We build handling robots and feed axes and rent them out. Units move between sites, get knocked, and are rewired by many hands.
We need a synchronous servo motor with a position sensor and a terminal box, for axes that stay put when the power is off.

1. Volume is 3,000 a year. Works cost should be about 450 euros.
2. It gives 10 N m continuously at 3,000 rpm and 30 N m at peak. Our amplifier supplies 272 V, 14.7 A continuous and 45.3 A peak.
3. The rating holds in air of 40 °C, with the motor bolted to an aluminium plate of 305 x 305 x 13 mm.
4. It fits our FF165 mounts: spigot 130 j6 x 3.5 mm, and four M10 bolts with 20 mm washers on a 165 mm circle, put in from the motor's side.
5. The shaft end is 24 k6 x 50 mm, with an 8 x 7 mm key and an M8 thread in its end.
6. The shaft carries 640 N radially at mid-length and 150 N pushing into the motor, for 20,000 hours at 3,000 rpm.
7. Room: 310 mm behind the flange face, 155 mm wide, 130 mm above the shaft's axis.
8. Mass is at most 14 kg, so that one fitter can place it.
9. Protection is IP54 with the cables fitted. Some mounts carry an oil-filled gearbox on the flange.
10. The amplifier reads a two-pole resolver (7 V, 10 kHz) and a PTC temperature sensor through our cable with a 12-pin M23 plug. The power cable comes through an M25 x 1.5 gland and is landed on screws. Both cables arrive from the flange side.
11. Our depot must be able to change the shaft's oil seal, or the position sensor, without taking the rotor out.

The designer's answer:

## What the shaft and the mount ask

The bearings' centres lie 29.5 and 212 mm behind the flange face, 182.5 apart. The radial load acts 25 in front of that face:

- Front bearing: 640 × 237 / 182.5 = 831 N.
- Rear bearing: 831 − 640 = 191 N.

The M10 bolts stand 82.5 from the axis. The 8 mm hex key that turns them reaches in to about 78, and the body's corners must stay inside that. The bolts, more than the 155 mm of width, limit the motor's girth.

## How large a rotor fits between the bolts

At 18 kPa of magnetic shear, a rotor 62 across and 90 long gives π × 0.062 × 0.090 m² × 18,000 Pa × 0.031 m = 9.8 N m.

| Choice | Taken | Weighed | Why it loses |
|---|---|---|---|
| Flange | 138 square | Round, 200 across | Exceeds 155 |
| Rotor | 62 x 90 | 70 x 71 | A stator in proportion is 120 across; with tie screws outside it, the corners reach a radius of 82, into the bolts |
| | | 55 x 114 | Fits, but uses 24 of the 34 mm spare and adds a quarter more sheets |
| Cooling | Fins | Shaft fan and cowl | Takes room behind the cover, adds cost, does nothing at standstill |
| Frame | Extruded middle, two cast ends | One casting | A 2° draft over 90 mm is 3.1 a side, so 1.8 mm grooves cannot be cast |

The square flange just holds the washers: each bolt is 58.3 off centre, plus 10 for the washer and 0.5 for the broken edge, against 69. The front housing has a flat on each diagonal, 50.5 from the axis at the neck, so the bolts go in from behind.

## Winding for this amplifier

The stator has 18 slots and the rotor six poles. Nine equal coils each span three slots, a full pole. They have 20 turns of two 1.18 mm wires: 14.7 A / 2.19 mm² = 6.7 A/mm². Hot, the winding is estimated to give 0.7 N m/A, so 14.7 A gives 10.3 N m, less 80 W / 314 = 0.25 for iron and friction: 10.0 at the shaft. 45.3 A gives 31.7 before saturation. A field calculation must confirm both before release; if they fall short, the stack must grow into the spare 34 mm. Its voltage at 3,000 rpm is 0.7 / √3 × 314 = 127 V between lines; peak torque needs an estimated 190 V of the 272.

Eighteen N42UH magnets lie in three rings, each turned 6.67°, a third of a slot, from the next to reduce cogging. Ribs on the sheets place them and a 0.3 mm glass band holds them. The air gap is (64 − 62.6) / 2 = 0.7 mm.

Crossing coils belong to different phases, so a folded film barrier lies in each crossing. The end windings come within 0.7 mm of the housing, at its rear pilot, and are taped.

## Getting 215 W out

Copper loses 135 W, iron 60, seal and bearings 20. At an estimated 4.1 W/K with the specified plate, the housing rises 52 K, to 92 °C, and the winding reaches about 115 °C. The fins raise the housing's outline from about 440 to 1,030 mm.

The aluminium then outgrows the steel stack by 11 × 10⁻⁶ × 106 × 72 = 0.084 mm, nearly all of the 0.09 shrink fit, and twice the 0.04 that the smallest sheets leave. The stack is therefore also bonded and keyed. At 30 N m the key's flank sees 566 N / (0.8 × 33) = 21 MPa.

## Bearings and the torque path

A 24 mm shaft end calls for a 25 mm bearing. A 6205 (14.0 kN) gives (14,000 / 831)³ = 4,780 million turns, or 26,600 h; the 150 N push, 0.18 of the radial load, adds nothing. A 6005 (11.9 kN) gives only 16,300 h.

The 6205 is fixed by a pressed collar and a clamp plate. The rear 6204 floats, because the housing outgrows the shaft by about 0.14 mm. A wave washer pushes it forward with 71 × 2.1 = 149 N cold, about 115 N hot and loaded.

There is no reducer. At 30 N m:

- The shaft end sees 16 × 30,000 / (π × 24³) = 11 MPa in torsion, before the keyway's notch effect. The 640 N adds 32 × 640 × 54.5 / (π × 25³) = 23 MPa of bending at the front bearing; tripled for notches, 69 against C45's 250 or so in fatigue.
- The key sees 2,500 N / (37 × 3) = 23 MPa on the hub's side, or 26 once it is 40 long.
- Four M6 tie screws at 8 N m clamp with about 27 kN. Friction of 0.1 at a radius of 56 holds 150 N m.

## Pieces and how they are made

The cost aim rules out housings milled from solid. It favours sawn extrusion, cast ends and one coil shape.

| Piece | Material | Process |
|---|---|---|
| Front and rear housing | A356 | Gravity die-cast, turned, drilled |
| Finned housing | 6063-T6 | Extruded, sawn, turned, broached |
| Rear cover, terminal box, lid | A380 | Die-cast; cover turned, box faced and tapped |
| Shaft | C45 | Turned, milled, hardened at the seal, ground |
| Collar | C45 | Turned, reamed |
| Clamp plate | S235 | Turned, drilled, tapped, zinc-plated |
| Rotor and stator sheets | M400-50A, 0.5 mm | Stamped, baked into packs |
| Slot liners, phase barriers | NMN laminate (PET film between aramid papers), 0.3 mm; PET in the model | Die-cut, folded |
| Slot wedges | NMN laminate, 0.5 mm; PET in the model | Cut from folded channel |
| Balancing rings | 6061-T6 | Turned |
| Gaskets | Foam, 1.5 mm | Die-cut |
| Rating plate | 5052-H32 | Laser-cut |

Thick housings with bearing seats suit gravity casting; the box's 3.5 mm walls suit pressure casting. Bearings, resolver, magnets, seals, connector, terminal block and standard hardware are bought.

## Cables that arrive from the front

The box sits at the rear, from 180 to 276. Its front wall holds the M25 entry and the M23 receptacle, both 90 above the axis, so the cables clear the flange's 69 mm edge. On a mount that stands higher than 90, like the brief's plate (152 if centred), they must bend away before they reach it. Metal suits rental knocks better than a plastic box and carries the earth.

Three 2.5 mm² leads pass a 16 mm roof hole to the terminal block. The resolver's six cores and the thermistors' two have a 12 mm hole each. Their plugs pass the bushes: the resolver's measures 9.0 across its corners, the fitted bush about 9.6.

O-rings seal the housing joints, with the tie screws outside them. Sealing washers lie under the six face screws, which gearbox oil can reach. The shaft seal's main lip faces the drive end.

## Assembly and depot work

1. Wind the stator, shrink it into the finned housing, fit the rear housing and feed the leads through its roof.
2. Clamp the front bearing in the open front housing.
3. Build and balance the rotor, then press the front end on by its bearing's inner ring, and the collar after it.
4. Slide the wound housing over the rotor on a guide rod and tighten the tie screws.
5. Fit the seal, resolver and box. Lock the rotor with direct current, turn the resolver to its null and clamp it.
6. Close the cover and lid, then test.

The seal lies 5 to 12 behind the flange face and comes out forwards. The resolver comes out behind the rear cover, which two of its own screws jack off.

## Check against the brief

| Need | Verdict |
|---|---|
| 3,000 a year | Processes chosen for it |
| 450 euros | Still to be costed from quotes; extrusion, castings, one coil shape and no fan serve it |
| 10 N m at 3,000 rpm, 30 N m peak | Not shown: 10.0 and under 31.7 on an estimated constant; to be calculated and tested |
| 40 °C air on the plate | Calculated; heat run to be done |
| FF165 mount, shaft end | Sizes met: 130 +0.014/−0.011 x 3.5, 24.002 to 24.015 x 50. Open: the key stands 2 mm past the shaft's end, in the way of a hub's end washer; it must be 40 long, not 45 |
| 20,000 h | Bearings calculate to 26,600 h; grease life to be tested |
| 310 / 155 / 130 mm | Met: 276 / 138 / 113.2 with screw heads |
| 14 kg | 11 kg estimated; a kilogram more still passes |
| IP54, gearbox oil | To be tested |
| Amplifier and cables | Resolver, PTC, 12-pin M23 and M25 x 1.5 as asked; the buyer must confirm the cable's pin order |
| Seal and sensor service | Met; a new sensor must be set to its null again |

Trade-offs I accept, and open points:

- On a mount that takes no heat, the motor must be derated.
- There is no brake, so it must not hold an axis that can fall.
- Open: the brief's 150 N push overcomes the spring's 115 N hot and moves the shaft by the front bearing's play. The washer must be stiffer, or the buyer allow the play. A pull would add to the spring and shorten the front bearing's life.
- The winding's NMN laminate is class F, good for 155 °C, and the thermistors trip only at 140 °C. The heat run must confirm the margin. The model still has plain PET, good for about 130 °C; liners, wedges and barriers must change to NMN.
- The M25 thread has mostly the 5 mm wall: 3.3 turns.
- Rotor sheets use a strip of their own, which wastes the stator's slug.

design.py (build123d, millimetres) builds the pieces and their assembly, and ends with product, the parts list, where each made piece names the folder of its shop programs. Its other words: bodies: what moves as one, the first standing still; joins: how the copies of a body hold; joints: a tree, each at 0 in the pose drawn; flexible: thin and springy; cables: drawn only; order: each copy with the way it comes from, and how far; show: about six seconds of the product at work; stands: false if it is held, hung or bolted down; mounted: what a wall, door or bench holds; in_place: wound, tied or threaded where it sits; carries: the load of its use; yearly: how many are made in a year; spec: the ratings, loads, sizes and flows of such a product; drives: what moves each axis; tolerances: datums, sizes and fits that matter, by piece. Part 1 of 2:

FILE: design.py
"""Synchronous servo motor, frame 118, with resolver and terminal box.

Pieces on the shaft's line are built along z, which runs from the flange to the rear, with y up.
The terminal box and its lid are built upright, with x along the shaft.
"""

from math import cos, dist, hypot, radians, sin, tan

from build123d import *


# Flange, IEC 60072 FF165
FLANGE, FLANGE_CORNER_D, FLANGE_T = 138, 188, 14
FLANGE_CORNER_R = 3
FLANGE_BACK_D, FLANGE_BACK_STEP, FLANGE_BACK_DRAFT = 136, 1.7, 1.5  # outside this circle its back is turned flat for the bolts' washers
BOLT_CIRCLE, BOLT_HOLE, BOLT_SINK_D = 165, 12, 12.8
SPIGOT_D, SPIGOT_H = 130, 3.5
SPIGOT_LIMITS = (-0.011, 0.014)  # j6
EDGE_BREAK = 0.5  # on the cut edges of flange and rear cover that a hand meets
AXIS_HEIGHT = FLANGE / 2

# Dish, ribs and hub in the flange's face; depths count from that face
DISH_D, DISH_Z = 119, 2
POCKET_D, POCKET_Z, POCKET_DRAFT, POCKET_FILLET = 100, 10.5, 5, 1.8
RIBS, RIB_W = 6, 3
HUB_Z, HUB_D, HUB_ROOT_D, HUB_BORE = DISH_Z, 42, 54, 37
FACE_SCREW_CIRCLE = 75

# Body; stations count from the flange's face
BODY, BODY_CORNER_D = 118, 150
NECK, FACET_FROM, FACET_TO, BODY_EDGE_R = 101, 32, 85, 2
FINS_Z, REAR_Z, COVER_Z, COVER_T = 100, 190, 260, 6
FINS_L, REAR_L = REAR_Z - FINS_Z, COVER_Z - REAR_Z
FIRST_GROOVE, FIN_PITCH, GROOVE_W, GROOVE_DEPTH, SIDE_GROOVES = 20.5, 3.6, 1.8, 4.5, 7
CORNER_GROOVES, CORNER_GROOVE_STEP, CORNER_GROOVE_DEPTH = 5, 2.9, 3.5
REAR_DRAFT, REAR_EDGE_R = 0.75, 6
REAR_TAPER = REAR_L * tan(radians(REAR_DRAFT))

# Housing joints
LEAD_IN, PILOT_PLAY, CORE_DRAFT = 0.5, 0.04, 2
REGISTER_D, REGISTER_L, REGISTER_DEPTH = 112, 6, 6.5
PILOT_GROWTH = 0.06  # the finned housing's pilots are turned smaller by what the stack's shrink fit swells them
DOWEL_D, DOWEL_L, DOWEL_PROUD, DOWEL_HOLE, DOWEL_HOLE_L = 3, 10, 3, 3.2, 5
DOWEL_SEAT_L = DOWEL_L - DOWEL_PROUD + 1
JOINT_DOWEL_AT, PLATE_DOWEL_AT = (62, 36), (30.5, 0)  # radius, angle
COVER_PILOT_D, COVER_FLOOR, COVER_DISH_D, REAR_ROOM_D = 104, 3, 95, 101
O_CORD, O_GROOVE_W, O_GROOVE_DEPTH, O_GROOVE_AT = 1.5, 2, 1.15, 3
TIE_CIRCLE, TIE_HOLE, TIE_L, TIE_SEAT, TIE_WELL_D = 128, 6.6, 120, 15, 11.5
TIE_WAY_D, EXTRUDED_BORE = 8, 103  # both allow for the extrusion's 0.55 a side, EN 755-9
COVER_SCREW_X, COVER_SCREW_Y, COVER_SINK_D = 50, 31, 9

# Tapped holes: size -> pitch, and clearance holes
PITCH = {3: 0.5, 4: 0.7, 5: 0.8, 6: 1, 8: 1.25}
CLEAR = {3: 3.4, 4: 4.5, 5: 5.5}
TIE_TAP, COVER_TAP, FOOT_TAP, CLEAT_TAP, LID_TAP, BLOCK_TAP, BOND_TAP = 17, 10, 9, 8, 9, 9, 7  # thread depths
# Ribbed safety washers: size -> bore, outside, thickness
SAFETY = {3: (3.2, 5.5, 0.45), 4: (4.3, 7, 0.5), 5: (5.3, 9, 0.6), 6: (6.4, 10, 0.7), 8: (8.4, 13, 0.8)}

# Front bearing 6205 (fixed) and shaft seal
SEAL_Z, SEAL_W, SEAL_STOP_D, SEAL_STOP_T, SEAL_GRIP = 5, 7, 33, 2, 0.2  # the seal sits in the hub's bore and is changed from outside
FRONT_BEARING, FRONT_BEARING_Z, FRONT_SHOULDER_D = (25, 52, 15), 22, 45  # bore, outside, width
FRONT_BOSS_D, FRONT_FLOOR_Z, SCREW_BOSS_W = 63, 16, 11
FACE_SCREW_L, FACE_SEAL, SPOT_FACE_D = 40, (5.7, 9, 1), 10  # a sealing washer lies under each head
NECK_ROOM_D, WINDING_ROOM_D, WINDING_ROOM_Z = 91, 108, 52
PLATE_D, PLATE_BORE, PLATE_T, PLATE_PILOT_H, PLATE_GAP = 86, 45, 8, 4, 0.2  # the gap keeps the whole clamp force on the outer ring
COLLAR_D, COLLAR_L = 32, 7

# Rear bearing 6204 (floating) and size 15 resolver; depths count from the rear housing's front face
REAR_BEARING, REAR_BEARING_Z, REAR_BOSS_D, REAR_BOSS_Z = (20, 47, 14), 15, 57, 14
WAVE_D, WAVE_BORE, WAVE_T, WAVES, WAVE_FREE, WAVE_FITTED, WAVE_PRESS = 46.5, 39, 0.45, 4, 4.1, 2, 0.3
WAVE_SPLIT = 5  # degrees between the ends of the washer's strip
WALL_Z, WALL_T, REAR_RIB_W, REAR_RIB_H = 31, 6, 4, 8
RESOLVER_D, RESOLVER_L, RESOLVER_Z, RESOLVER_BORE, RESOLVER_ROTOR_D, RESOLVER_GAP = 37, 16, 35, 9.52, 20, 0.3
RESOLVER_FLANGE_D, RESOLVER_FLANGE_T, RESOLVER_NOTCH = 40, 2, 3  # a pin wrench in the two notches turns the stator to its null
RESOLVER_KEY, RESOLVER_KEY_L, RESOLVER_KEYWAY_DEPTH = 2, 10, 1.2  # DIN 6885 A
RESOLVER_BOSS_D, CLEAT_CIRCLE, CLEAT_D, CLEAT_T, CLEAT_BITE = 56, 47, 12, 2, 0.3
RESOLVER_BOSS_Z = RESOLVER_Z + RESOLVER_L - CLEAT_BITE

# Shaft; its end is IEC 60072 24 k6 x 50 with a DIN 332 M8 hole and a DIN 6885 A 8 x 7 key
SHAFT_D, SHAFT_L, END_TAP, END_SINK_D = 24, 50, 19, 10.5
KEY_W, KEY_H, KEY_L, KEYWAY_DEPTH, KEY_PROUD, KEY_ANGLE = 8, 7, 45, 4, 2, 35
KEY_FIT = 0.03  # the keyways are P9, and grip their keys
SEAL_LAND_D, FRONT_STOP_D, REAR_STOP_D, RESOLVER_STOP_D = 24.95, 31, 26, 14
FRONT_RING_BORE, REAR_RING_BORE, RING_SEAT_L = 38, 31, 6  # the front ring's seat is also the core's stop
BEARING_FIT, PRESS_FIT, RING_FIT = 0.01, 0.04, 0.06  # interference on the diameter; the core's seat is knurled, the collar reamed
END_D, END_LIMITS, JOURNAL_LIMITS = SHAFT_D + 0.01, (-0.008, 0.005), (-0.008, 0.001)  # these give k6 on the end and k5 on the journals
NUT_THREAD, NUT_PITCH, NUT_H, THREAD_L, RELIEF_D, RELIEF_W, TAIL_CENTRE_D = 8, 1, 6.8, 9, 6.5, 2, 3

# Stator: 18 slots, nine coils that each span three slots; hot, the winding gives 0.7 N m/A and needs 190 V for its peak at 3000 rpm.
# A phase has 0.157 ohm cold. At 10 N m and 3000 rpm the copper loses 135 W, the iron 60, seal and bearings 20. On the 305 x 305 x 13 aluminium
# plate for which it is rated, the motor sheds 4.1 W/K: in air of 40 C the housing comes to 92 C and the class F winding to 115 C.
TURNS, WIRE_D = 20, 1.18  # two wires in hand, 6.7 A/mm2; they fill 44% of the slot
SHEET_T, STATOR_D, STATOR_BORE, STACK_STOP_D = 0.5, 106, 64, 104.6
SHEETS = round(FINS_L / SHEET_T)
SHRINK_FIT = 0.09  # heat takes most of this away, so the stack is also bonded in and keyed
STACK_LIMITS = (-0.05, 0.055)  # on the sheets' outside: the smallest still grips, the largest leaves the pilots their play
STACK_KEY, STACK_KEY_L, STACK_KEY_ANGLE, STACK_KEY_PROUD, STACK_KEY_PLAY = 3, 36, 50, 0.8, 0.15
STACK_KEY_R, STACK_GROOVE_W = STATOR_D / 2 + STACK_KEY_PROUD - STACK_KEY, STACK_KEY + 2 * STACK_KEY_PLAY
SLOTS, TOOTH_W, SLOT_FROM, SLOT_TO, SLOT_MOUTH, SLOT_R = 18, 5.6, 33.2, 45.5, 2.4, 1.5
NOTCHES, NOTCH_R = 6, 1.2  # for the stacking pins
FILM_T, FILM_R, LINER_OVER = 0.3, 0.5, 3  # liners and phase barriers: thickness, inner radius of a fold
WEDGE_T, WEDGE_LAP = 0.5, 3.5  # the wedge is a U-shaped cap whose legs lie inside the liner
COILS, COIL_SPAN = SLOTS // 2, 3 * 360 / SLOTS
COIL_STEP = 360 / COILS
# An end turn, by angle from its first slot: inner and outer radius, least and greatest height over the stack
END_TURN = [(-6, 38.5, 44, 4, 8.5), (-3, 38, 48, 3.5, 10.5), (2, 38.5, 51.6, 3.5, 11), (6, 41, 51.6, 3.5, 13), (10, 45, 51.6, 3.5, 17),
            (15, 45.5, 51.6, 3.5, 20), (22, 45.5, 51.6, 4, 22), (28, 45.5, 51.6, 7, 22), (32, 41, 51.2, 12, 22), (36, 38, 49.5, 11.8, 22),
            (41, 38, 48, 11.8, 22), (47, 37.5, 46.6, 13.5, 22), (52, 37.2, 45.8, 14.5, 22), (58, 37.2, 45.4, 12, 21.5), (63, 37.2, 45.4, 11, 20),
            (66, 38.5, 44, 11, 16)]
FIRST_SIDE_H, LAST_SIDE_H = 7, 16  # how high a coil's sides rise into the end turn
# A phase barrier is folded round the last side of a coil; lengths count along the tangent there. Its wall stands between that coil and the
# next, which passes behind it, and its floor lies where the next one passes under it.
BARRIER_FROM, BARRIER_TO, BARRIER_WINDOW, BARRIER_SLIT, BARRIER_Z, BARRIER_FLOOR_R, BARRIER_FLOOR_FROM = -24, 8, -8, 0.5, 11.5, 37, -17
THERMISTOR, THERMISTOR_R, THERMISTOR_ANGLE, SENSED_COILS = (4, 10, 3), 47.3, 34, (3, 4, 5)  # one bead on a coil of each phase
THERMISTOR_ANGLES = [k * COIL_STEP + THERMISTOR_ANGLE for k in SENSED_COILS]
END_TURN_R, END_TURN_H = (max(row[k] for row in END_TURN) for k in (2, 4))
CUFF_W, CUFF_T = END_TURN_H, 0.3  # insulating tape between end winding and housing, from the stack to the coils' crowns

# Rotor: six poles in three staggered rings of magnets, each ring on a pack of its own. Hot, at peak current, the magnets see 490 kA/m.
MAGNET_BORE, GLUE_GAP, CORE_BORE, CORE_HOLE_D, CORE_HOLE_CIRCLE, RING_T = 54, 0.05, 32, 5, 42, 5
POLES, MAGNET_RINGS, MAGNET_T, MAGNET_ARC, MAGNET_L, BAND_T, BAND_LAP = 6, 3, 4, 52, 29.8, 0.3, 3
CORE_RIB_W, CORE_RIB_H, CORE_RIB_R = 3.5, 1, 0.3  # ribs on the sheets locate the magnets
CORE_D, ROTOR_D, PACK_L, STAGGER = MAGNET_BORE - 2 * GLUE_GAP, MAGNET_BORE + 2 * MAGNET_T, FINS_L / MAGNET_RINGS, 360 / SLOTS / MAGNET_RINGS
# A sheet has three pairs of holes. Each pack is stacked on the same two pins by another pair, which turns it by this angle and sets the stagger.
PACK_TURNS = [(k - 1) * STAGGER - k * 360 / POLES for k in range(MAGNET_RINGS)]

# Terminal box; heights count from the shaft's axis
BOX_FRONT, BOX_L, BOX_W, BOX_BOTTOM, BOX_TOP, BOX_R, BOX_DRAFT = 180, 96, 111, 65.5, 108, 3.5, 0.75
BOX_WALL, BOX_FRONT_WALL, BOX_CORE_DRAFT, COLUMN_W = 3.5, 5, 1.2, 13
COLUMN_CORE_D, COLUMN_CORE_L = 6.2, 28
FOOT_FROM, FOOT_TO, FOOT_W, PAD_TOP = 193, 241, 72, 60
GASKET_T, GASKET_FITTED, LID_STOP_D, FOOT_STOP_D = 1.5, 1, 6.5, 9  # stops round the screws set the foam's squeeze and carry the earth
LID_T, LID_SCREW_INSET = 2, 6.5
LID_RIM_W, LID_RIM_H = 2, 2.5
FOOT_SCREWS = [(s, y) for s in (203, 231) for y in (-26, 26)]  # station, side
POWER_HOLE, SIGNAL_HOLE, SENSOR_HOLE = (212, 6, 16), (229, -12, 12), (212, -12, 12)  # station, side, diameter
ROOF_HOLES = (POWER_HOLE, SIGNAL_HOLE, SENSOR_HOLE)
ROOF_HOLE_DEPTH, BUSH_L, BUSH_WALL, BUSH_LIP, BUSH_GRIP = 16, 10, 1.2, 1, 0.2
ENTRY_Y, ENTRY_Z, ENTRY_D, ENTRY_PITCH, ENTRY_TAP = 32, 90, 25, 1.5, 9  # for an EN 60423 M25 x 1.5 gland
CUP_SUNK, CUP_L, CUP_WALL, CUP_GRIP = 1.5, 7, 1.8, 0.4  # a cup deep in the entry shuts it until the gland is fitted
PLUG_Y, PLUG_Z, PLUG_D, PLUG_L, PLUG_BASE, PLUG_BASE_T, PLUG_SCREWS = -19, 90, 23, 27, 35, 3, 28.3  # M23 receptacle
PLUG_COLLAR_D, PLUG_COLLAR_AF, PLUG_COLLAR_L = 29, 26, 6
PLUG_HOLE, PLUG_PINS, PLUG_RING = 20, 12, 22
BOND_SCREW, TEST_SCREW = (-50.5, 70.5), (14.5, 104.5)  # side, height
TEST_SEAL = (3.2, 7, 0.5)
BLOCK_AT, BLOCK_POLE, BLOCK_SCREWS, BLOCK_W, BLOCK_BASE = (245, 8), 14, 56, 22, 8
TERMINAL, TERMINAL_SCREWS, TERMINAL_HEAD = (19, 10, 4), 10, 4
DIVIDER_T, DIVIDER_H, GUARD_W, GUARD_T, GUARD_GRIP = 2, 9, 28, 3, 1.5
LATCH_W, LATCH_T, LATCH_L, LATCH_BARB, BARB_H, GUARD_PLAY = 10, 1, 7.2, 0.5, 1.8, 0.1
EARTH_AT, EARTH_CLAMP, BOSS_D, BOSS_H = (222, 43), (5.3, 12, 2), 10, 11
# The signal leads end in keyed plugs that pass their bushes; the receptacle's tails end in sockets that pass its hole
RESOLVER_POLES, SENSOR_POLES, LEAD_PLUG_L, LEAD_PLUG_H, LEAD_PLUG_IN, LEAD_KEY = 6, 2, 9, 5, 5, (1.5, 0.6)
SOCKET_Y, SOCKET_L, SOCKET_WALL, EAR_AT, EAR_W, EAR_T, SOCKET_BOSS_D, SOCKET_BOSS_H, SOCKET_TAP = -28, 12, 1.2, (8.5, -8.5), 6, 1.5, 7, 6, 5.5
RATING_PLATE, RATING_PLATE_R = (70, 34, 0.5), 2

BOX_MID, FOOT_Z = BOX_FRONT + BOX_L / 2, PAD_TOP + GASKET_FITTED
BOX_H, BOX_UNDER = BOX_TOP - FOOT_Z, BOX_BOTTOM - FOOT_Z
BOX_FLOOR = BOX_UNDER + BOX_WALL
BOSS_TOP = BOX_FLOOR + BOSS_H
FOOT_HOLES = [(station - BOX_MID, side) for station, side in FOOT_SCREWS]
LID_SCREWS = [(i * (BOX_L / 2 - LID_SCREW_INSET), j * (BOX_W / 2 - LID_SCREW_INSET)) for i in (-1, 1) for j in (-1, 1)]
BLOCK_BOSSES = [(BLOCK_AT[0] - BOX_MID, BLOCK_AT[1] + j * BLOCK_SCREWS / 2) for j in (-1, 1)]
DIVIDERS_HALF, GUARD_Z = (3 * BLOCK_POLE + DIVIDER_T) / 2, BLOCK_BASE + DIVIDER_H - GUARD_GRIP
EARTH_BOSS = (EARTH_AT[0] - BOX_MID, EARTH_AT[1])
PLUG_HOLES = [(PLUG_Y + i * PLUG_SCREWS / 2, PLUG_Z + j * PLUG_SCREWS / 2) for i in (-1, 1) for j in (-1, 1)]
COVER_SCREWS = [(i * COVER_SCREW_X, j * COVER_SCREW_Y) for i in (-1, 1) for j in (-1, 1)]
JACK_HOLES = [(i * COVER_SCREW_Y, i * COVER_SCREW_X) for i in (-1, 1)]  # two of the cover's screws, put in here, push it off its O-ring
SOCKETS = [(station - BOX_MID, SOCKET_Y) for station, _, _ in (SIGNAL_HOLE, SENSOR_HOLE)]
SOCKET_BOSSES, SOCKET_Z = [(x + EAR_AT[0], y + EAR_AT[1]) for x, y in SOCKETS], BOX_FLOOR + SOCKET_BOSS_H
SOCKET_AXIS = SOCKET_WALL + LEAD_PLUG_H / 2
FRONT_BEARING_END = FRONT_BEARING_Z + FRONT_BEARING[2]
FRONT_BOSS_Z, SEAL_STOP_Z = FRONT_BEARING_END + PLATE_PILOT_H - PLATE_GAP, SEAL_Z + SEAL_W
WAVE_SEAT_Z = REAR_BEARING_Z + REAR_BEARING[2] + WAVE_FITTED
NUT_Z = REAR_Z + RESOLVER_Z + RESOLVER_L
SHAFT_END = NUT_Z + THREAD_L
CREEP_RING_Z, RESOLVER_SHAFT_D, RESOLVER_KEY_Z = REAR_BEARING_Z + REAR_BEARING[2] / 2, RESOLVER_BORE - 0.02, REAR_Z + RESOLVER_Z + 2 + RESOLVER_KEY_L / 2
# The shaft from its drive end: diameter, and the station where that step ends
SHAFT_STEPS = [(END_D, 0), (SEAL_LAND_D, FRONT_BEARING_Z - COLLAR_L - 0.5), (FRONT_BEARING[0] + BEARING_FIT, FRONT_BEARING_END),
               (FRONT_STOP_D, FINS_Z - RING_SEAT_L), (FRONT_RING_BORE + RING_FIT, FINS_Z), (CORE_BORE + PRESS_FIT, REAR_Z + 0.3),
               (REAR_RING_BORE + RING_FIT, REAR_Z + RING_SEAT_L), (REAR_STOP_D, REAR_Z + REAR_BEARING_Z),
               (REAR_BEARING[0] + BEARING_FIT, REAR_Z + REAR_BEARING_Z + REAR_BEARING[2] + 0.5), (RESOLVER_STOP_D, REAR_Z + RESOLVER_Z),
               (RESOLVER_SHAFT_D, NUT_Z - RELIEF_W - 0.5), (NUT_THREAD, SHAFT_END)]

UP = (Align.CENTER, Align.CENTER, Align.MIN)
DOWN = (Align.CENTER, Align.CENTER, Align.MAX)


def slope(angle):
    return tan(radians(angle))


def polar(radius, angle):
    return radius * cos(radians(angle)), radius * sin(radians(angle))


def on_circle(diameter, count, start=0):
    return [polar(diameter / 2, start + 360 * k / count) for k in range(count)]


BOLTS, TIES = on_circle(BOLT_CIRCLE, 4, 45), on_circle(TIE_CIRCLE, 4, 45)
FACE_SCREWS, CLEATS = on_circle(FACE_SCREW_CIRCLE, RIBS), on_circle(CLEAT_CIRCLE, 3, 30)
JOINT_DOWEL, PLATE_DOWEL = polar(*JOINT_DOWEL_AT), polar(*PLATE_DOWEL_AT)
CORE_HOLES = [hole for turn in PACK_TURNS for hole in on_circle(CORE_HOLE_CIRCLE, 2, -turn)]


# ---------------------------------------------------------------- sketches and features that pieces share

def outline(points, plane=Plane.XZ):
    """A polygon through (u, v) or (u, v, corner radius); on XZ it is the half section of a round piece."""
    with BuildSketch(plane) as sketch:
        with BuildLine():
            Polyline([p[:2] for p in points], close=True)
        make_face()
        for u, v, radius in (p for p in points if len(p) == 3):
            fillet(sketch.vertices().sort_by_distance((u, v, 0))[0], radius)
    return sketch.sketch


def ring_section(bore, outside, length, edge=0.3, z=0):
    """Half section of a ring whose four edges are broken."""
    a, b, top = bore / 2, outside / 2, z + length
    return outline([(a + edge, z), (b - edge, z), (b, z + edge), (b, top - edge), (b - edge, top), (a + edge, top), (a, top - edge), (a, z + edge)])


def cut_square(side, corner_d, z=0, edge_r=0):
    """A square whose corners are cut off by a circle."""
    with BuildSketch(Plane.XY.offset(z)) as sketch:
        Rectangle(side, side)
        Circle(corner_d / 2, mode=Mode.INTERSECT)
        if edge_r:
            fillet(sketch.vertices(), edge_r)
    return sketch.sketch


def rim(part, z):
    """The edges round the outside of the flat face at that level."""
    return part.faces().filter_by(Axis.Z).filter_by_position(Axis.Z, z - 0.01, z + 0.01).sort_by(SortBy.AREA)[-1].outer_wire().edges()


def drill_depth(size, thread):
    """Full-diameter depth of the core hole under a blind thread."""
    return thread + 3 * PITCH[size]


def tapped_hole(size, thread):
    """A blind tapped hole from z = 0 down: the thread, the rest of the core hole, the drill's point."""
    core, deep = (size - PITCH[size]) / 2, drill_depth(size, thread)
    with BuildPart() as hole:
        revolve(outline([(0, 0), (size / 2, 0), (size / 2, -thread), (core, -thread), (core, -deep), (0, -deep - core / slope(59))]), Axis.Z)
    return hole.part


def blind_hole(diameter, depth):
    """A hole from z = 0 down, with a lead-in, that ends in the drill's point."""
    r = diameter / 2
    with BuildPart() as hole:
        revolve(outline([(0, 0), (r + 0.3, 0), (r, -0.3), (r, -depth), (0, -depth - r / slope(59))]), Axis.Z)
    return hole.part


def pilot_outline(diameter, face, way, growth=0):
    """(r, z) along a pilot with its O-ring groove, from the joint face to the pilot's end."""
    r, floor = (diameter - PILOT_PLAY - growth) / 2, diameter / 2 - O_GROOVE_DEPTH
    near, far = O_GROOVE_AT - O_GROOVE_W / 2, O_GROOVE_AT + O_GROOVE_W / 2
    steps = [(r, 0), (r, near), (floor, near), (floor, far), (r, far), (r, REGISTER_L - LEAD_IN), (r - LEAD_IN, REGISTER_L)]
    return [(radius, face + way * z) for radius, z in steps]


def pocket_between_ribs(section, rib_w, mouth, draft, radius):
    """One of six cast pockets, about the x axis: a turned recess less two drafted ribs, with filleted corners."""
    floor = max((v.Z for v in section.vertices()), key=lambda z: abs(z - mouth))
    past = 2 if floor > mouth else -2
    rib = [(side * (rib_w / 2 + abs(z - mouth) * slope(draft) * (1 if z != mouth - past else -1)), z)
           for side, z in ((-1, mouth - past), (1, mouth - past), (1, floor + past), (-1, floor + past))]
    with BuildPart() as pocket:
        revolve(section.rotate(Axis.Z, -180 / RIBS), Axis.Z, 360 / RIBS)
        for side in (-1, 1):
            extrude(outline(rib, Plane.YZ.rotated((0, 0, side * 180 / RIBS))), POCKET_D, dir=(*polar(1, side * 180 / RIBS), 0), mode=Mode.SUBTRACT)
        top = pocket.faces().sort_by(Axis.Z)[0 if floor > mouth else -1]
        fillet(pocket.edges() - top.edges(), radius)
    return pocket.part


# ---------------------------------------------------------------- housings

SPIGOT = [(SPIGOT_D / 2 - LEAD_IN, -SPIGOT_H), (SPIGOT_D / 2, LEAD_IN - SPIGOT_H), (SPIGOT_D / 2, 0)]
# The seal's seat from the hub's face, and the bores behind its stop up to the boss's face: (r, z)
SEAL_SEAT = [(HUB_BORE / 2 + 0.3, HUB_Z), (HUB_BORE / 2, HUB_Z + 1), (HUB_BORE / 2, SEAL_STOP_Z)]
FRONT_BORES = [(SEAL_STOP_D / 2, SEAL_STOP_Z), (SEAL_STOP_D / 2, SEAL_STOP_Z + SEAL_STOP_T),
               (FRONT_SHOULDER_D / 2, SEAL_STOP_Z + SEAL_STOP_T + 3), (FRONT_SHOULDER_D / 2, FRONT_BEARING_Z), (FRONT_BEARING[1] / 2, FRONT_BEARING_Z),
               (FRONT_BEARING[1] / 2, FRONT_BOSS_Z - LEAD_IN), (FRONT_BEARING[1] / 2 + LEAD_IN, FRONT_BOSS_Z)]


def register_outline(diameter, face, way):
    """(r, z) along the recess that takes a pilot, from its lead-in at the joint face to its floor."""
    return [(diameter / 2 + LEAD_IN, face), (diameter / 2, face + way), (diameter / 2, face + way * REGISTER_DEPTH)]


def flange_back(radius):
    """(r, z) on the flange's back as it is cast."""
    return radius, FLANGE_T + FLANGE_BACK_STEP + (FLANGE_BACK_D / 2 - radius) * slope(FLANGE_BACK_DRAFT)


# The dish, from its broken edge on the spigot's top to its floor, and the turned back of the flange, from its rim over the step: (r, z)
DISH = [(DISH_D / 2 + EDGE_BREAK, -SPIGOT_H), (DISH_D / 2 - EDGE_BREAK * slope(POCKET_DRAFT), EDGE_BREAK - SPIGOT_H),
        (DISH_D / 2 - (SPIGOT_H + DISH_Z) * slope(POCKET_DRAFT), DISH_Z)]
TURNED_BACK = [(FLANGE, FLANGE_T), (FLANGE_BACK_D / 2, FLANGE_T), (FLANGE_BACK_D / 2, FLANGE_T + FLANGE_BACK_STEP - EDGE_BREAK),
               flange_back(FLANGE_BACK_D / 2 - EDGE_BREAK)]


def front_housing_shape(back):
    """Without its drilled holes; back is the section of the flange's back from its rim inward, as cast or as turned."""
    corner, register = BODY_CORNER_D / 2, FINS_Z - REGISTER_DEPTH
    facet_slope = (corner - 0.5 - NECK / 2) / (FACET_TO - FACET_FROM)
    pocket_in = (POCKET_Z - DISH_Z) * slope(POCKET_DRAFT)
    core_in = (FRONT_BOSS_Z - FRONT_FLOOR_Z) * slope(CORE_DRAFT)
    face_pocket = pocket_between_ribs(outline([(HUB_D / 2, DISH_Z), (POCKET_D / 2, DISH_Z), (POCKET_D / 2 - pocket_in, POCKET_Z),
                                               (HUB_ROOT_D / 2, POCKET_Z)]), RIB_W, DISH_Z, POCKET_DRAFT, POCKET_FILLET)
    core_pocket = pocket_between_ribs(outline([(FRONT_BOSS_D / 2, FRONT_BOSS_Z), (NECK_ROOM_D / 2 - 1, FRONT_BOSS_Z),
                                               (NECK_ROOM_D / 2 - 1 - core_in, FRONT_FLOOR_Z),
                                               (FRONT_BOSS_D / 2 + core_in, FRONT_FLOOR_Z)]), SCREW_BOSS_W, FRONT_BOSS_Z, CORE_DRAFT, 3)
    with BuildPart() as housing:
        # body, with four facets that clear the mounting bolts
        extrude(cut_square(BODY, BODY_CORNER_D, DISH_Z), FINS_Z - DISH_Z)
        for angle in range(45, 360, 90):
            facet = [(NECK / 2, 0), (NECK / 2, FACET_FROM), (NECK / 2 + (FINS_Z - FACET_FROM) * facet_slope, FINS_Z), (BODY, FINS_Z), (BODY, 0)]
            extrude(outline(facet, Plane.XZ.rotated((0, 0, angle))), BODY / 2, both=True, mode=Mode.SUBTRACT)
        fillet(housing.edges() - housing.edges().group_by(Axis.Z)[0] - housing.edges().group_by(Axis.Z)[-1], BODY_EDGE_R)
        # flange and spigot
        revolve(outline([(0, -SPIGOT_H), *SPIGOT, (FLANGE, 0), *back, flange_back(0)]), Axis.Z)
        extrude(cut_square(FLANGE, FLANGE_CORNER_D, -FINS_Z, FLANGE_CORNER_R), 3 * FINS_Z, mode=Mode.INTERSECT)
        fillet([e for e in housing.edges() if FLANGE_T < e.center().Z < flange_back(0)[1] and hypot(e.center().X, e.center().Y) < BODY / 2 + 2
                and not e.is_closed], 3)
        # dish, hub and the pockets between the ribs
        revolve(outline([(0, -SPIGOT_H), *DISH, (0, DISH_Z)]), Axis.Z, mode=Mode.SUBTRACT)
        with PolarLocations(0, RIBS):
            add(face_pocket, mode=Mode.SUBTRACT)
        # seal seat, bearing seat, room for the clamp plate and the end winding, register
        room_in = (register - WINDING_ROOM_Z) * slope(CORE_DRAFT)
        revolve(outline([(0, HUB_Z), *SEAL_SEAT, *FRONT_BORES, (NECK_ROOM_D / 2, FRONT_BOSS_Z), (NECK_ROOM_D / 2, FRONT_BOSS_Z + 2),
                         (WINDING_ROOM_D / 2 - room_in, WINDING_ROOM_Z, 10), (WINDING_ROOM_D / 2, register),
                         *register_outline(REGISTER_D, FINS_Z, -1)[::-1], (0, FINS_Z)]), Axis.Z, mode=Mode.SUBTRACT)
        with PolarLocations(0, RIBS, 180 / RIBS):
            add(core_pocket, mode=Mode.SUBTRACT)
    return housing.part


def make_front_housing():
    with BuildPart() as housing:
        add(front_housing_shape(TURNED_BACK))
        # the flange's rim is broken on both sides
        chamfer([*rim(housing.part, 0), *rim(housing.part, FLANGE_T)], EDGE_BREAK)
        # holes for the mounting bolts
        with Locations([Location(place, (180, 0, 0)) for place in BOLTS]):
            CounterSinkHole(BOLT_HOLE / 2, BOLT_SINK_D / 2, 2 * FLANGE_T, 90)
        with Locations([(x, y, FLANGE_T) for x, y in BOLTS]):
            CounterSinkHole(BOLT_HOLE / 2, BOLT_HOLE / 2 + EDGE_BREAK, FLANGE_T, 90)
        # holes for face screws, tie screws and dowels
        with Locations(FACE_SCREWS):
            Cylinder(CLEAR[5] / 2, FRONT_BOSS_Z, align=UP, mode=Mode.SUBTRACT)
            Cylinder(SPOT_FACE_D / 2, POCKET_Z + FACE_SEAL[2], align=UP, mode=Mode.SUBTRACT)
        with Locations([(x, y, FINS_Z) for x, y in TIES]):
            add(tapped_hole(6, TIE_TAP), mode=Mode.SUBTRACT)
        with Locations((*JOINT_DOWEL, FINS_Z), (*PLATE_DOWEL, FRONT_BOSS_Z)):
            add(blind_hole(DOWEL_D, DOWEL_SEAT_L), mode=Mode.SUBTRACT)
    return housing.part


def fin_profile(bore):
    """Section of the extruded housing: a plain band on each side, fins round each corner."""
    with BuildSketch() as sketch:
        add(cut_square(BODY, BODY_CORNER_D))
        with PolarLocations(BODY / 2, 4):
            with Locations([(0, side * (FIRST_GROOVE + k * FIN_PITCH)) for k in range(SIDE_GROOVES) for side in (-1, 1)]):
                SlotOverall(2 * GROOVE_DEPTH, GROOVE_W, mode=Mode.SUBTRACT)
        for k in range(CORNER_GROOVES):
            with PolarLocations(BODY_CORNER_D / 2, 4, 45 + (k - CORNER_GROOVES // 2) * CORNER_GROOVE_STEP):
                SlotOverall(2 * CORNER_GROOVE_DEPTH, GROOVE_W, mode=Mode.SUBTRACT)
        Circle(bore / 2, mode=Mode.SUBTRACT)
        with Locations(TIES):
            Circle(TIE_WAY_D / 2, mode=Mode.SUBTRACT)
    return sketch.sketch


def make_finned_housing():
    with BuildPart() as housing:
        extrude(fin_profile(STACK_STOP_D), FINS_L)
        # a pilot at each end
        for face, way in ((0, -1), (FINS_L, 1)):
            revolve(outline([(STACK_STOP_D / 2, face), *pilot_outline(REGISTER_D, face, way, PILOT_GROWTH),
                             (STACK_STOP_D / 2, face + way * REGISTER_L)]), Axis.Z)
            with Locations(Location((*JOINT_DOWEL, face), (180 * (way < 0), 0, 0))):
                add(blind_hole(DOWEL_HOLE, DOWEL_HOLE_L), mode=Mode.SUBTRACT)
        # the groove for the stator's key
        with PolarLocations(STACK_KEY_R + STACK_KEY / 2, 1, STACK_KEY_ANGLE):
            Box(STACK_GROOVE_W, STACK_GROOVE_W, 3 * FINS_L, mode=Mode.SUBTRACT)
        # the stator's seat, which ends in a shoulder
        revolve(outline([(0, -REGISTER_L), (STATOR_D / 2 + LEAD_IN, -REGISTER_L), (STATOR_D / 2, 1 - REGISTER_L), (STATOR_D / 2, FINS_L), (0, FINS_L)]), Axis.Z,
                mode=Mode.SUBTRACT)
    return housing.part


# The rear housing's seats: (r, z). Bearing and resolver lie in one stepped bore, from the front; the resolver's flange in a recess at the rear.
REAR_SEAT_R, RESOLVER_SEAT_R, RESOLVER_RECESS_R = REAR_BEARING[1] / 2 + BEARING_FIT, (RESOLVER_D + PILOT_PLAY) / 2, RESOLVER_FLANGE_D / 2 + 0.25
RESOLVER_RECESS_Z = RESOLVER_Z + RESOLVER_L - RESOLVER_FLANGE_T
REAR_SEATS = [(REAR_SEAT_R + 1, REAR_BOSS_Z), (REAR_SEAT_R, REAR_BOSS_Z + 1), (REAR_SEAT_R, WAVE_SEAT_Z), (RESOLVER_SEAT_R, WAVE_SEAT_Z)]
RESOLVER_RECESS = [(RESOLVER_RECESS_R, RESOLVER_BOSS_Z), (RESOLVER_RECESS_R, RESOLVER_RECESS_Z), (RESOLVER_SEAT_R + 0.3, RESOLVER_RECESS_Z),
                   (RESOLVER_SEAT_R, RESOLVER_RECESS_Z - 0.3)]


def rear_housing_shape():
    mouth, back = REAR_L - REGISTER_DEPTH, WALL_Z + WALL_T
    room_in, boss_out = (WALL_Z - REGISTER_DEPTH) * slope(CORE_DRAFT), (WALL_Z - REAR_BOSS_Z) * slope(CORE_DRAFT)
    rear_room, rear_in = REAR_ROOM_D / 2, (mouth - back) * slope(CORE_DRAFT)
    with BuildPart() as housing:
        extrude(cut_square(BODY, BODY_CORNER_D, edge_r=REAR_EDGE_R), REAR_L, taper=REAR_DRAFT)
        chamfer(housing.edges().group_by(Axis.Z)[-1], 0.8)
        # pad under the terminal box
        extrude(outline([(-FOOT_W / 2, 0), (FOOT_W / 2, 0), (FOOT_W / 2 - 1, FOOT_TO - REAR_Z), (1 - FOOT_W / 2, FOOT_TO - REAR_Z)], Plane.XZ.offset(-PAD_TOP)),
                4, dir=(0, -1, 0))
        # front side: register, room for the end winding, bearing seat
        revolve(outline([(0, 0), *register_outline(REGISTER_D, 0, 1), (WINDING_ROOM_D / 2, REGISTER_DEPTH),
                         (WINDING_ROOM_D / 2 - room_in, WALL_Z, 3), (REAR_BOSS_D / 2 + boss_out, WALL_Z, 3), (REAR_BOSS_D / 2, REAR_BOSS_Z),
                         *REAR_SEATS, (0, WAVE_SEAT_Z)]), Axis.Z, mode=Mode.SUBTRACT)
        # rear side: resolver seat, its room, the cover's register
        revolve(outline([(0, WAVE_SEAT_Z), REAR_SEATS[-1], *RESOLVER_RECESS[::-1], (RESOLVER_BOSS_D / 2, RESOLVER_BOSS_Z),
                         (RESOLVER_BOSS_D / 2 + (RESOLVER_BOSS_Z - back) * slope(CORE_DRAFT), back, 3), (rear_room - rear_in, back, 3), (rear_room, mouth),
                         *register_outline(COVER_PILOT_D, REAR_L, -1)[::-1], (0, REAR_L)]), Axis.Z, mode=Mode.SUBTRACT)
        with BuildSketch(Plane.XY.offset(back - 1)):
            with PolarLocations((RESOLVER_BOSS_D / 2 + rear_room) / 2, RIBS):
                Rectangle(rear_room - RESOLVER_BOSS_D / 2 + 2, REAR_RIB_W + 1)
        extrude(amount=REAR_RIB_H + 1, taper=3)
        # wells for the tie screws' heads
        with Locations([(x, y, TIE_SEAT) for x, y in TIES]):
            Cone(TIE_WELL_D / 2, TIE_WELL_D / 2 + (REAR_L - TIE_SEAT) * slope(1), REAR_L - TIE_SEAT, align=UP, mode=Mode.SUBTRACT)
    return housing.part


def make_rear_housing():
    with BuildPart() as housing:
        add(rear_housing_shape())
        # groove for the O-ring that keeps the floating bearing from creeping in its seat
        with Locations((0, 0, CREEP_RING_Z)):
            Cylinder(REAR_SEAT_R + O_GROOVE_DEPTH, O_GROOVE_W, mode=Mode.SUBTRACT)
        # holes for the dowel, tie screws, cover screws and resolver clamps
        with Locations(Location(JOINT_DOWEL, (180, 0, 0))):
            add(blind_hole(DOWEL_D, DOWEL_SEAT_L), mode=Mode.SUBTRACT)
        with Locations(TIES):
            Cylinder(TIE_HOLE / 2, TIE_SEAT, align=UP, mode=Mode.SUBTRACT)
        with Locations([(x, y, REAR_L) for x, y in COVER_SCREWS]):
            add(tapped_hole(4, COVER_TAP), mode=Mode.SUBTRACT)
        with Locations([(x, y, RESOLVER_BOSS_Z) for x, y in CLEATS]):
            add(tapped_hole(3, CLEAT_TAP), mode=Mode.SUBTRACT)
        # roof: cable ways and the box's screws
        for station, side, diameter in ROOF_HOLES:
            with Locations(Location((side, PAD_TOP, station - REAR_Z), (-90, 0, 0))):
                add(blind_hole(diameter, ROOF_HOLE_DEPTH), mode=Mode.SUBTRACT)
        with Locations([Location((side, PAD_TOP, station - REAR_Z), (-90, 0, 0)) for station, side in FOOT_SCREWS]):
            add(tapped_hole(4, FOOT_TAP), mode=Mode.SUBTRACT)
    return housing.part


def cover_plan():
    """The cover's outline at its joint face."""
    return cut_square(BODY - 2 * REAR_TAPER, BODY_CORNER_D - 2 * REAR_TAPER, edge_r=REAR_EDGE_R)


def rear_cover_shape():
    dish_in = (REGISTER_L + COVER_T - COVER_FLOOR) * slope(3)
    with BuildPart() as cover:
        extrude(cover_plan(), COVER_T, taper=2)
        fillet(cover.edges().group_by(Axis.Z)[-1], 1)
        revolve(outline([(0, 0), *pilot_outline(COVER_PILOT_D, 0, -1), (0, -REGISTER_L)]), Axis.Z)
        revolve(outline([(0, -REGISTER_L), (COVER_DISH_D / 2, -REGISTER_L), (COVER_DISH_D / 2 - dish_in, COVER_T - COVER_FLOOR, 2),
                         (0, COVER_T - COVER_FLOOR)]), Axis.Z, mode=Mode.SUBTRACT)
    return cover.part


def make_rear_cover():
    with BuildPart() as cover:
        add(rear_cover_shape())
        chamfer(rim(cover.part, 0), EDGE_BREAK)
        with Locations([(x, y, COVER_T) for x, y in COVER_SCREWS]):
            CounterSinkHole(CLEAR[4] / 2, COVER_SINK_D / 2, counter_sink_angle=90)
        with Locations(JACK_HOLES):
            Hole(4 / 2)
    return cover.part


# ---------------------------------------------------------------- terminal box

def box_room(z, inset=0, rear_wall=BOX_WALL):
    """The inside of the box at its rim, round the four screw columns, drawn in by inset."""
    rear, front, side = BOX_L / 2 - rear_wall - inset, BOX_FRONT_WALL + inset - BOX_L / 2, BOX_W / 2 - BOX_WALL - inset
    x, y = BOX_L / 2 - COLUMN_W - inset, BOX_W / 2 - COLUMN_W - inset
    half = [(rear, y, 1.5), (x, y, 6), (x, side, 1.5), (-x, side, 1.5), (-x, y, 6), (front, y, 1.5)]
    return outline([*half, *((u, -v, r) for u, v, r in reversed(half))], Plane.XY.offset(z))


def lid_room(z, inset=0):
    """The inside of lid and gasket: alike at front and rear, so that both fit either way round."""
    return box_room(z, inset, BOX_FRONT_WALL)


def box_plan(z, taper=0):
    """The outside of the box; sides and back are drawn in by taper, the front stays square to the shaft."""
    with BuildSketch(Plane.XY.offset(z)) as sketch:
        with Locations((-taper / 2, 0)):
            RectangleRounded(BOX_L - taper, BOX_W - 2 * taper, BOX_R)
    return sketch.sketch


def foot_plan(z, inset=0):
    with BuildSketch(Plane.XY.offset(z)) as sketch:
        with Locations(((FOOT_FROM + FOOT_TO) / 2 - BOX_MID, 0)):
            RectangleRounded(FOOT_TO - FOOT_FROM - 2 * inset, FOOT_W - 2 * inset, 6 - inset)
    return sketch.sketch


def on_front(side, height):
    """A place on the box's front wall, with z pointing out of it."""
    return Location((-BOX_L / 2, side, height - FOOT_Z), (0, -90, 0))


def terminal_box_shape():
    with BuildPart() as box:
        loft([box_plan(BOX_H), box_plan(BOX_UNDER, (BOX_H - BOX_UNDER) * slope(BOX_DRAFT))], ruled=True)
        extrude(foot_plan(BOX_UNDER), -BOX_UNDER, taper=3)
        loft([box_room(BOX_H), box_room(BOX_FLOOR, (BOX_H - BOX_FLOOR) * slope(BOX_CORE_DRAFT))], ruled=True, mode=Mode.SUBTRACT)
        extrude(foot_plan(BOX_FLOOR, BOX_WALL), -BOX_UNDER, taper=4, mode=Mode.SUBTRACT)
        for level in (BOX_FLOOR, BOX_WALL):
            fillet([f for f in box.faces().filter_by(Axis.Z) if abs(f.center().Z - level) < 0.01][0].outer_wire().edges(), 1)
        # stops under the foot, and bosses for the terminal block, the earth screw and the signal sockets
        with Locations(FOOT_HOLES):
            Cone(FOOT_STOP_D / 2 - 0.1, FOOT_STOP_D / 2, GASKET_FITTED, align=DOWN)
        with Locations([(x, y, BOX_FLOOR) for x, y in (*BLOCK_BOSSES, EARTH_BOSS)]):
            Cone(BOSS_D / 2 + BOSS_H * slope(3), BOSS_D / 2, BOSS_H, align=UP)
        with Locations([(x, y, BOX_FLOOR) for x, y in SOCKET_BOSSES]):
            Cone(SOCKET_BOSS_D / 2 + SOCKET_BOSS_H * slope(3), SOCKET_BOSS_D / 2, SOCKET_BOSS_H, align=UP)
        # the screw columns are cored from below
        with Locations([(x - x / abs(x), y, BOX_UNDER) for x, y in LID_SCREWS]):
            Cone(COLUMN_CORE_D / 2, COLUMN_CORE_D / 2 - COLUMN_CORE_L * slope(1.5), COLUMN_CORE_L, align=UP, mode=Mode.SUBTRACT)
        # cable ways in the foot
        for station, side, diameter in ROOF_HOLES:
            with Locations((station - BOX_MID, side)):
                Cone(diameter / 2, diameter / 2 + BOX_WALL * slope(5), BOX_WALL, align=UP, mode=Mode.SUBTRACT)
    return box.part


def make_terminal_box():
    with BuildPart() as box:
        add(terminal_box_shape())
        # holes for sockets, terminal block, earth screw, lid and foot
        with Locations([(x, y, SOCKET_Z) for x, y in SOCKET_BOSSES]):
            add(tapped_hole(3, SOCKET_TAP), mode=Mode.SUBTRACT)
        with Locations([(x, y, BOSS_TOP) for x, y in BLOCK_BOSSES]):
            add(tapped_hole(4, BLOCK_TAP), mode=Mode.SUBTRACT)
        with Locations((*EARTH_BOSS, BOSS_TOP)):
            add(tapped_hole(5, BLOCK_TAP), mode=Mode.SUBTRACT)
        with Locations([(x, y, BOX_H) for x, y in LID_SCREWS]):
            add(tapped_hole(4, LID_TAP), mode=Mode.SUBTRACT)
        with Locations(FOOT_HOLES):
            Cylinder(CLEAR[4] / 2, 2 * BOX_FLOOR, mode=Mode.SUBTRACT)
        # front wall: cable entry, connector, leak-test hole and bonding screw
        for place, diameter in [((PLUG_Y, PLUG_Z), PLUG_HOLE), (TEST_SCREW, 3), *((p, 3) for p in PLUG_HOLES)]:
            with Locations(on_front(*place)):
                Cylinder(diameter / 2, BOX_FRONT_WALL + 2, align=DOWN, mode=Mode.SUBTRACT)
        with Locations(on_front(ENTRY_Y, ENTRY_Z)):
            Cylinder(ENTRY_D / 2, ENTRY_TAP, align=DOWN, mode=Mode.SUBTRACT)
            Cylinder((ENTRY_D - ENTRY_PITCH) / 2, ENTRY_TAP + 3 * ENTRY_PITCH, align=DOWN, mode=Mode.SUBTRACT)
        with Locations(on_front(*BOND_SCREW)):
            Cylinder(4 / 2, BOND_TAP, align=DOWN, mode=Mode.SUBTRACT)
    return box.part


def make_box_lid():
    with BuildPart() as lid:
        extrude(box_plan(0), LID_T, taper=3)
        fillet(lid.edges().group_by(Axis.Z)[-1], 0.8)
        # a rim that locates it in the box and keeps the gasket in place
        loft([lid_room(0, 0.5), lid_room(-LID_RIM_H, 0.75)], ruled=True)
        loft([lid_room(0, 0.5 + LID_RIM_W), lid_room(-LID_RIM_H, 0.25 + LID_RIM_W)], ruled=True, mode=Mode.SUBTRACT)
        # stops, and the screws' holes through them
        with Locations([(x, y, -GASKET_FITTED) for x, y in LID_SCREWS]):
            Cone(LID_STOP_D / 2 - 0.05, LID_STOP_D / 2, GASKET_FITTED, align=UP)
            Cone(CLEAR[4] / 2 - 0.1, CLEAR[4] / 2 + 0.1, GASKET_FITTED + LID_T, align=UP, mode=Mode.SUBTRACT)
    return lid.part


def make_lid_gasket():
    with BuildPart() as gasket:
        extrude(box_plan(0), GASKET_T)
        extrude(lid_room(0), GASKET_T, mode=Mode.SUBTRACT)
        with Locations(LID_SCREWS):
            Hole(LID_STOP_D / 2)
    return gasket.part


def make_foot_gasket():
    with BuildPart() as gasket:
        extrude(foot_plan(0), GASKET_T)
        with Locations(FOOT_HOLES):
            Hole(FOOT_STOP_D / 2)
        for station, side, diameter in ROOF_HOLES:
            with Locations((station - BOX_MID, side)):
                Hole(diameter / 2)
    return gasket.part


def make_rating_plate():
    with BuildPart() as plate:
        with BuildSketch():
            RectangleRounded(*RATING_PLATE[:2], RATING_PLATE_R)
        extrude(amount=RATING_PLATE[2])
    return plate.part


# ---------------------------------------------------------------- rotor

def shaft_outline():
    """(r, z) along the shaft from its drive end, with a lead-in on every step but the square shoulder on which a hub seats."""
    points, start = [], -SHAFT_L
    diameters = [0, *(d for d, _ in SHAFT_STEPS), 0]
    for before, (d, end), after in zip(diameters, SHAFT_STEPS, diameters[2:]):
        rise, fall = (min(LEAD_IN if other else 0.8, max(d - other, 0) / 2) for other in (before, after))
        rise *= before != END_D
        points += [(d / 2 - rise, start), (d / 2, start + rise)] if rise > 0.1 else [(d / 2, start)]
        points += [(d / 2, end - fall), (d / 2 - fall, end)] if fall > 0.1 else [(d / 2, end)]
        start = end
    return [p for p, q in zip(points, [None, *points]) if not q or dist(p, q) > 0.001]

def make_shaft():
    relief = SHAFT_STEPS[-2][1]
    with BuildPart() as shaft:
        revolve(outline([(0, -SHAFT_L), *shaft_outline(), (0, SHAFT_END)]), Axis.Z)
        revolve(outline([(RELIEF_D / 2, relief), (NUT_THREAD, relief), (NUT_THREAD, relief + RELIEF_W), (RELIEF_D / 2, relief + RELIEF_W)]), Axis.Z,
                mode=Mode.SUBTRACT)
        # centre holes; the one at the drive end is tapped
        with Locations(Location((0, 0, -SHAFT_L), (180, 0, 0))):
            add(tapped_hole(8, END_TAP), mode=Mode.SUBTRACT)
        revolve(outline([(0, -SHAFT_L), (END_SINK_D / 2, -SHAFT_L), (0, END_SINK_D / 2 / slope(30) - SHAFT_L)]), Axis.Z, mode=Mode.SUBTRACT)
        revolve(outline([(0, SHAFT_END), (TAIL_CENTRE_D / 2, SHAFT_END), (0, SHAFT_END - TAIL_CENTRE_D / 2 / slope(30))]), Axis.Z, mode=Mode.SUBTRACT)
        # keyways: the drive end's, which is open, and the resolver's
        with BuildSketch(Plane.YZ.offset(SHAFT_D / 2 - KEYWAY_DEPTH)):
            with Locations((0, -SHAFT_L - KEY_PROUD)):
                SlotOverall(2 * KEY_L, KEY_W - KEY_FIT, rotation=90)
        extrude(amount=KEY_H, mode=Mode.SUBTRACT)
        with BuildSketch(Plane.YZ.offset(RESOLVER_SHAFT_D / 2 - RESOLVER_KEYWAY_DEPTH)):
            with Locations((0, RESOLVER_KEY_Z)):
                SlotOverall(RESOLVER_KEY_L, RESOLVER_KEY - KEY_FIT, rotation=90)
        extrude(amount=KEY_H, mode=Mode.SUBTRACT)
    return shaft.part


def make_rotor_sheet():
    with BuildPart() as sheet:
        with BuildSketch():
            Circle(CORE_D / 2)
            with PolarLocations(CORE_D / 2, POLES, 180 / POLES):
                RectangleRounded(2 * CORE_RIB_H, CORE_RIB_W, CORE_RIB_R)
            Circle(CORE_BORE / 2, mode=Mode.SUBTRACT)
            with Locations(CORE_HOLES):
                Circle(CORE_HOLE_D / 2, mode=Mode.SUBTRACT)
        extrude(amount=SHEET_T)
    return sheet.part


def balancing_ring(bore):
    with BuildPart() as ring:
        revolve(ring_section(bore, ROTOR_D, RING_T, LEAD_IN), Axis.Z)
    return ring.part


def make_front_balancing_ring():
    return balancing_ring(FRONT_RING_BORE)


def make_rear_balancing_ring():
    return balancing_ring(REAR_RING_BORE)


def make_collar():
    with BuildPart() as collar:
        revolve(ring_section(FRONT_BEARING[0] + BEARING_FIT - PRESS_FIT, COLLAR_D, COLLAR_L, LEAD_IN), Axis.Z)
    return collar.part


# The clamp plate from its pilot, which bears on the outer ring, to its rim: (r, z)
PLATE_PILOT_R = FRONT_BEARING[1] / 2 - 0.1
PLATE_OUTLINE = [(PLATE_PILOT_R - 0.3, 0), (PLATE_PILOT_R, 0.3), (PLATE_PILOT_R, PLATE_PILOT_H), (PLATE_D / 2 - LEAD_IN, PLATE_PILOT_H),
                 (PLATE_D / 2, PLATE_PILOT_H + LEAD_IN)]


def make_clamp_plate():
    top = PLATE_PILOT_H + PLATE_T
    with BuildPart() as plate:
        revolve(outline([(PLATE_BORE / 2, 0), *PLATE_OUTLINE, (PLATE_D / 2, top), (PLATE_BORE / 2, top)]), Axis.Z)
        with Locations(FACE_SCREWS):
            Hole(5 / 2)
        with Locations(PLATE_DOWEL):
            Hole(DOWEL_HOLE / 2)
    return plate.part


def make_magnet():
    with BuildPart() as magnet:
        with BuildSketch(Plane.XZ.rotated((0, 0, -MAGNET_ARC / 2))):
            with Locations((MAGNET_BORE / 2 + MAGNET_T / 2, 0)):
                Rectangle(MAGNET_T, MAGNET_L)
        revolve(axis=Axis.Z, revolution_arc=MAGNET_ARC)
    return magnet.part


def make_rotor_band():
    with BuildPart() as band:
        with BuildSketch():
            Circle(ROTOR_D / 2 + BAND_T)
            Circle(ROTOR_D / 2, mode=Mode.SUBTRACT)
        extrude(amount=FINS_L + 2 * BAND_LAP)
    return band.part


# ---------------------------------------------------------------- stator

def slot_half_width(radius, inset=0):
    """Half the width of a slot between parallel teeth, at that distance from the axis."""
    return radius * slope(180 / SLOTS) - (TOOTH_W / 2 + inset) / cos(radians(180 / SLOTS))


def slot_corners(start, inset=0):
    """The slot on the x axis, from start out to its rounded bottom, drawn in by inset."""
    bottom = SLOT_TO - inset
    near, far = slot_half_width(start, inset), slot_half_width(bottom, inset)
    return [(start, -near), (bottom, -far, SLOT_R - inset), (bottom, far, SLOT_R - inset), (start, near)]


def make_stator_sheet():
    slot = outline(slot_corners(SLOT_FROM), Plane.XY)
    with BuildPart() as sheet:
        with BuildSketch():
            Circle((STATOR_D + SHRINK_FIT) / 2)
            Circle(STATOR_BORE / 2, mode=Mode.SUBTRACT)
            with PolarLocations(0, SLOTS):
                add(slot, mode=Mode.SUBTRACT)
            with PolarLocations(STATOR_BORE / 2, SLOTS):
                Rectangle(4, SLOT_MOUTH, mode=Mode.SUBTRACT)
            with PolarLocations(STATOR_D / 2, NOTCHES, 360 / SLOTS * 1.5):
                Circle(NOTCH_R, mode=Mode.SUBTRACT)
            with PolarLocations(STACK_KEY_R + STACK_KEY / 2, 1, STACK_KEY_ANGLE):
                Rectangle(STACK_KEY, STACK_KEY, mode=Mode.SUBTRACT)
        extrude(amount=SHEET_T)
    return sheet.part


def make_slot_liner():
    length = FINS_L + 2 * LINER_OVER
    with BuildPart() as liner:
        extrude(outline(slot_corners(SLOT_FROM), Plane.XY), length, dir=(0, 0, 1))
        extrude(outline(slot_corners(SLOT_FROM - 1, FILM_T), Plane.XY), length, dir=(0, 0, 1), mode=Mode.SUBTRACT)
    return liner.part


def wedge_corners(inset, end):
    """The wedge's outside, within the liner, or by a further inset its inside; from the slot's mouth to end."""
    start, radius = SLOT_FROM + inset, FILM_R + WEDGE_T - inset
    near, far = (slot_half_width(x, FILM_T + inset) for x in (start, end))
    return [(start, -near, radius), (end, -far), (end, far), (start, near, radius)]


def make_slot_wedge():
    length, tip = FINS_L + 2 * LINER_OVER, SLOT_FROM + WEDGE_LAP
    with BuildPart() as wedge:
        extrude(outline(wedge_corners(0, tip), Plane.XY), length, dir=(0, 0, 1))
        extrude(outline(wedge_corners(WEDGE_T, tip + 1), Plane.XY), length, dir=(0, 0, 1), mode=Mode.SUBTRACT)
    return wedge.part


def barrier_floor():
    """The barrier's floor in plan; its inner edge keeps clear of the wedge in the next coil's first slot."""
    lean, edge = COIL_SPAN - COIL_STEP, BARRIER_WINDOW - BARRIER_SLIT
    return [(SLOT_TO - FILM_R, BARRIER_FROM), (SLOT_TO + FILM_T, BARRIER_FROM), (SLOT_TO + FILM_T, edge),
            *((BARRIER_FLOOR_R / cos(radians(lean)) + y * slope(lean), y, 1) for y in (edge, BARRIER_FLOOR_FROM))]


def make_rear_phase_barrier():
    """Built about the shaft's line, on the stack's end, with the coil's last side on the x axis."""
    out, top, edge = SLOT_TO + FILM_T, BARRIER_Z + FILM_T, BARRIER_WINDOW - BARRIER_SLIT
    fold = [(out, BARRIER_Z, FILM_R + FILM_T), (out, END_TURN_H), (SLOT_TO, END_TURN_H), (SLOT_TO, top, FILM_R), (0, top), (0, BARRIER_Z)]
    relief = top + FILM_R + 0.5
    with BuildPart() as barrier:
        # the floor, folded up into the wall
        extrude(outline(fold), -BARRIER_FROM, both=True)
        extrude(outline(barrier_floor(), Plane.XY), END_TURN_H, dir=(0, 0, 1), mode=Mode.INTERSECT)
        # the wall runs on behind the coil's side, down to the stack
        wall = [(edge, relief), (BARRIER_WINDOW, relief), (BARRIER_WINDOW, 0, 1), (BARRIER_TO, 0, 1), (BARRIER_TO, END_TURN_H, 1), (edge, END_TURN_H)]
        extrude(outline(wall, Plane.YZ.offset(SLOT_TO)), FILM_T, dir=(1, 0, 0))
    return barrier.part


def make_front_phase_barrier():
    """The same blank, folded the other way."""
    with BuildPart() as barrier:
        add(make_rear_phase_barrier())
        mirror(about=Plane.XY, mode=Mode.REPLACE)
    return barrier.part


def make_coil():
    """One coil about the stack's middle: two sides in their slots, and at each end a turn that passes under one neighbour and over the other."""
    face, tip = FINS_L / 2, SLOT_FROM + WEDGE_LAP
    out, last = SLOT_TO + FILM_T, COIL_SPAN - COIL_STEP
    with BuildSketch() as side:
        add(outline(slot_corners(tip, FILM_T), Plane.XY))
        add(outline(wedge_corners(WEDGE_T, tip), Plane.XY))
    with BuildPart() as coil:
        loft([outline([(r0, face + h0, 2), (r1, face + h0, 2), (r1, face + h1, 2), (r0, face + h1, 2)], Plane.XZ.rotated((0, 0, angle)))
              for angle, r0, r1, h0, h1 in END_TURN], ruled=True)
        # it is pressed flat against the barrier of the coil before it
        pressed = [(BARRIER_WINDOW - BARRIER_SLIT, 0), (BARRIER_TO + BARRIER_SLIT, 0), (BARRIER_TO + BARRIER_SLIT, face + 2 * END_TURN_H),
                   (BARRIER_FROM, face + 2 * END_TURN_H), (BARRIER_FROM, face + BARRIER_Z), (BARRIER_WINDOW - BARRIER_SLIT, face + BARRIER_Z)]
        extrude(outline(pressed, Plane.YZ.rotated((0, 0, last)).offset(out)), SLOT_TO - SLOT_FROM, dir=(*polar(-1, last), 0), mode=Mode.SUBTRACT)
        extrude(side.sketch, face + FIRST_SIDE_H, dir=(0, 0, 1))
        extrude(side.sketch.rotate(Axis.Z, COIL_SPAN), face + LAST_SIDE_H, dir=(0, 0, 1))
        revolve(outline([(0, face + LINER_OVER), (SLOT_FROM, face + LINER_OVER), (tip, face + FIRST_SIDE_H), (tip, face + END_TURN_H), (0, face + END_TURN_H)]),
                Axis.Z, mode=Mode.SUBTRACT)
        mirror(about=Plane.XY)
    return coil.part
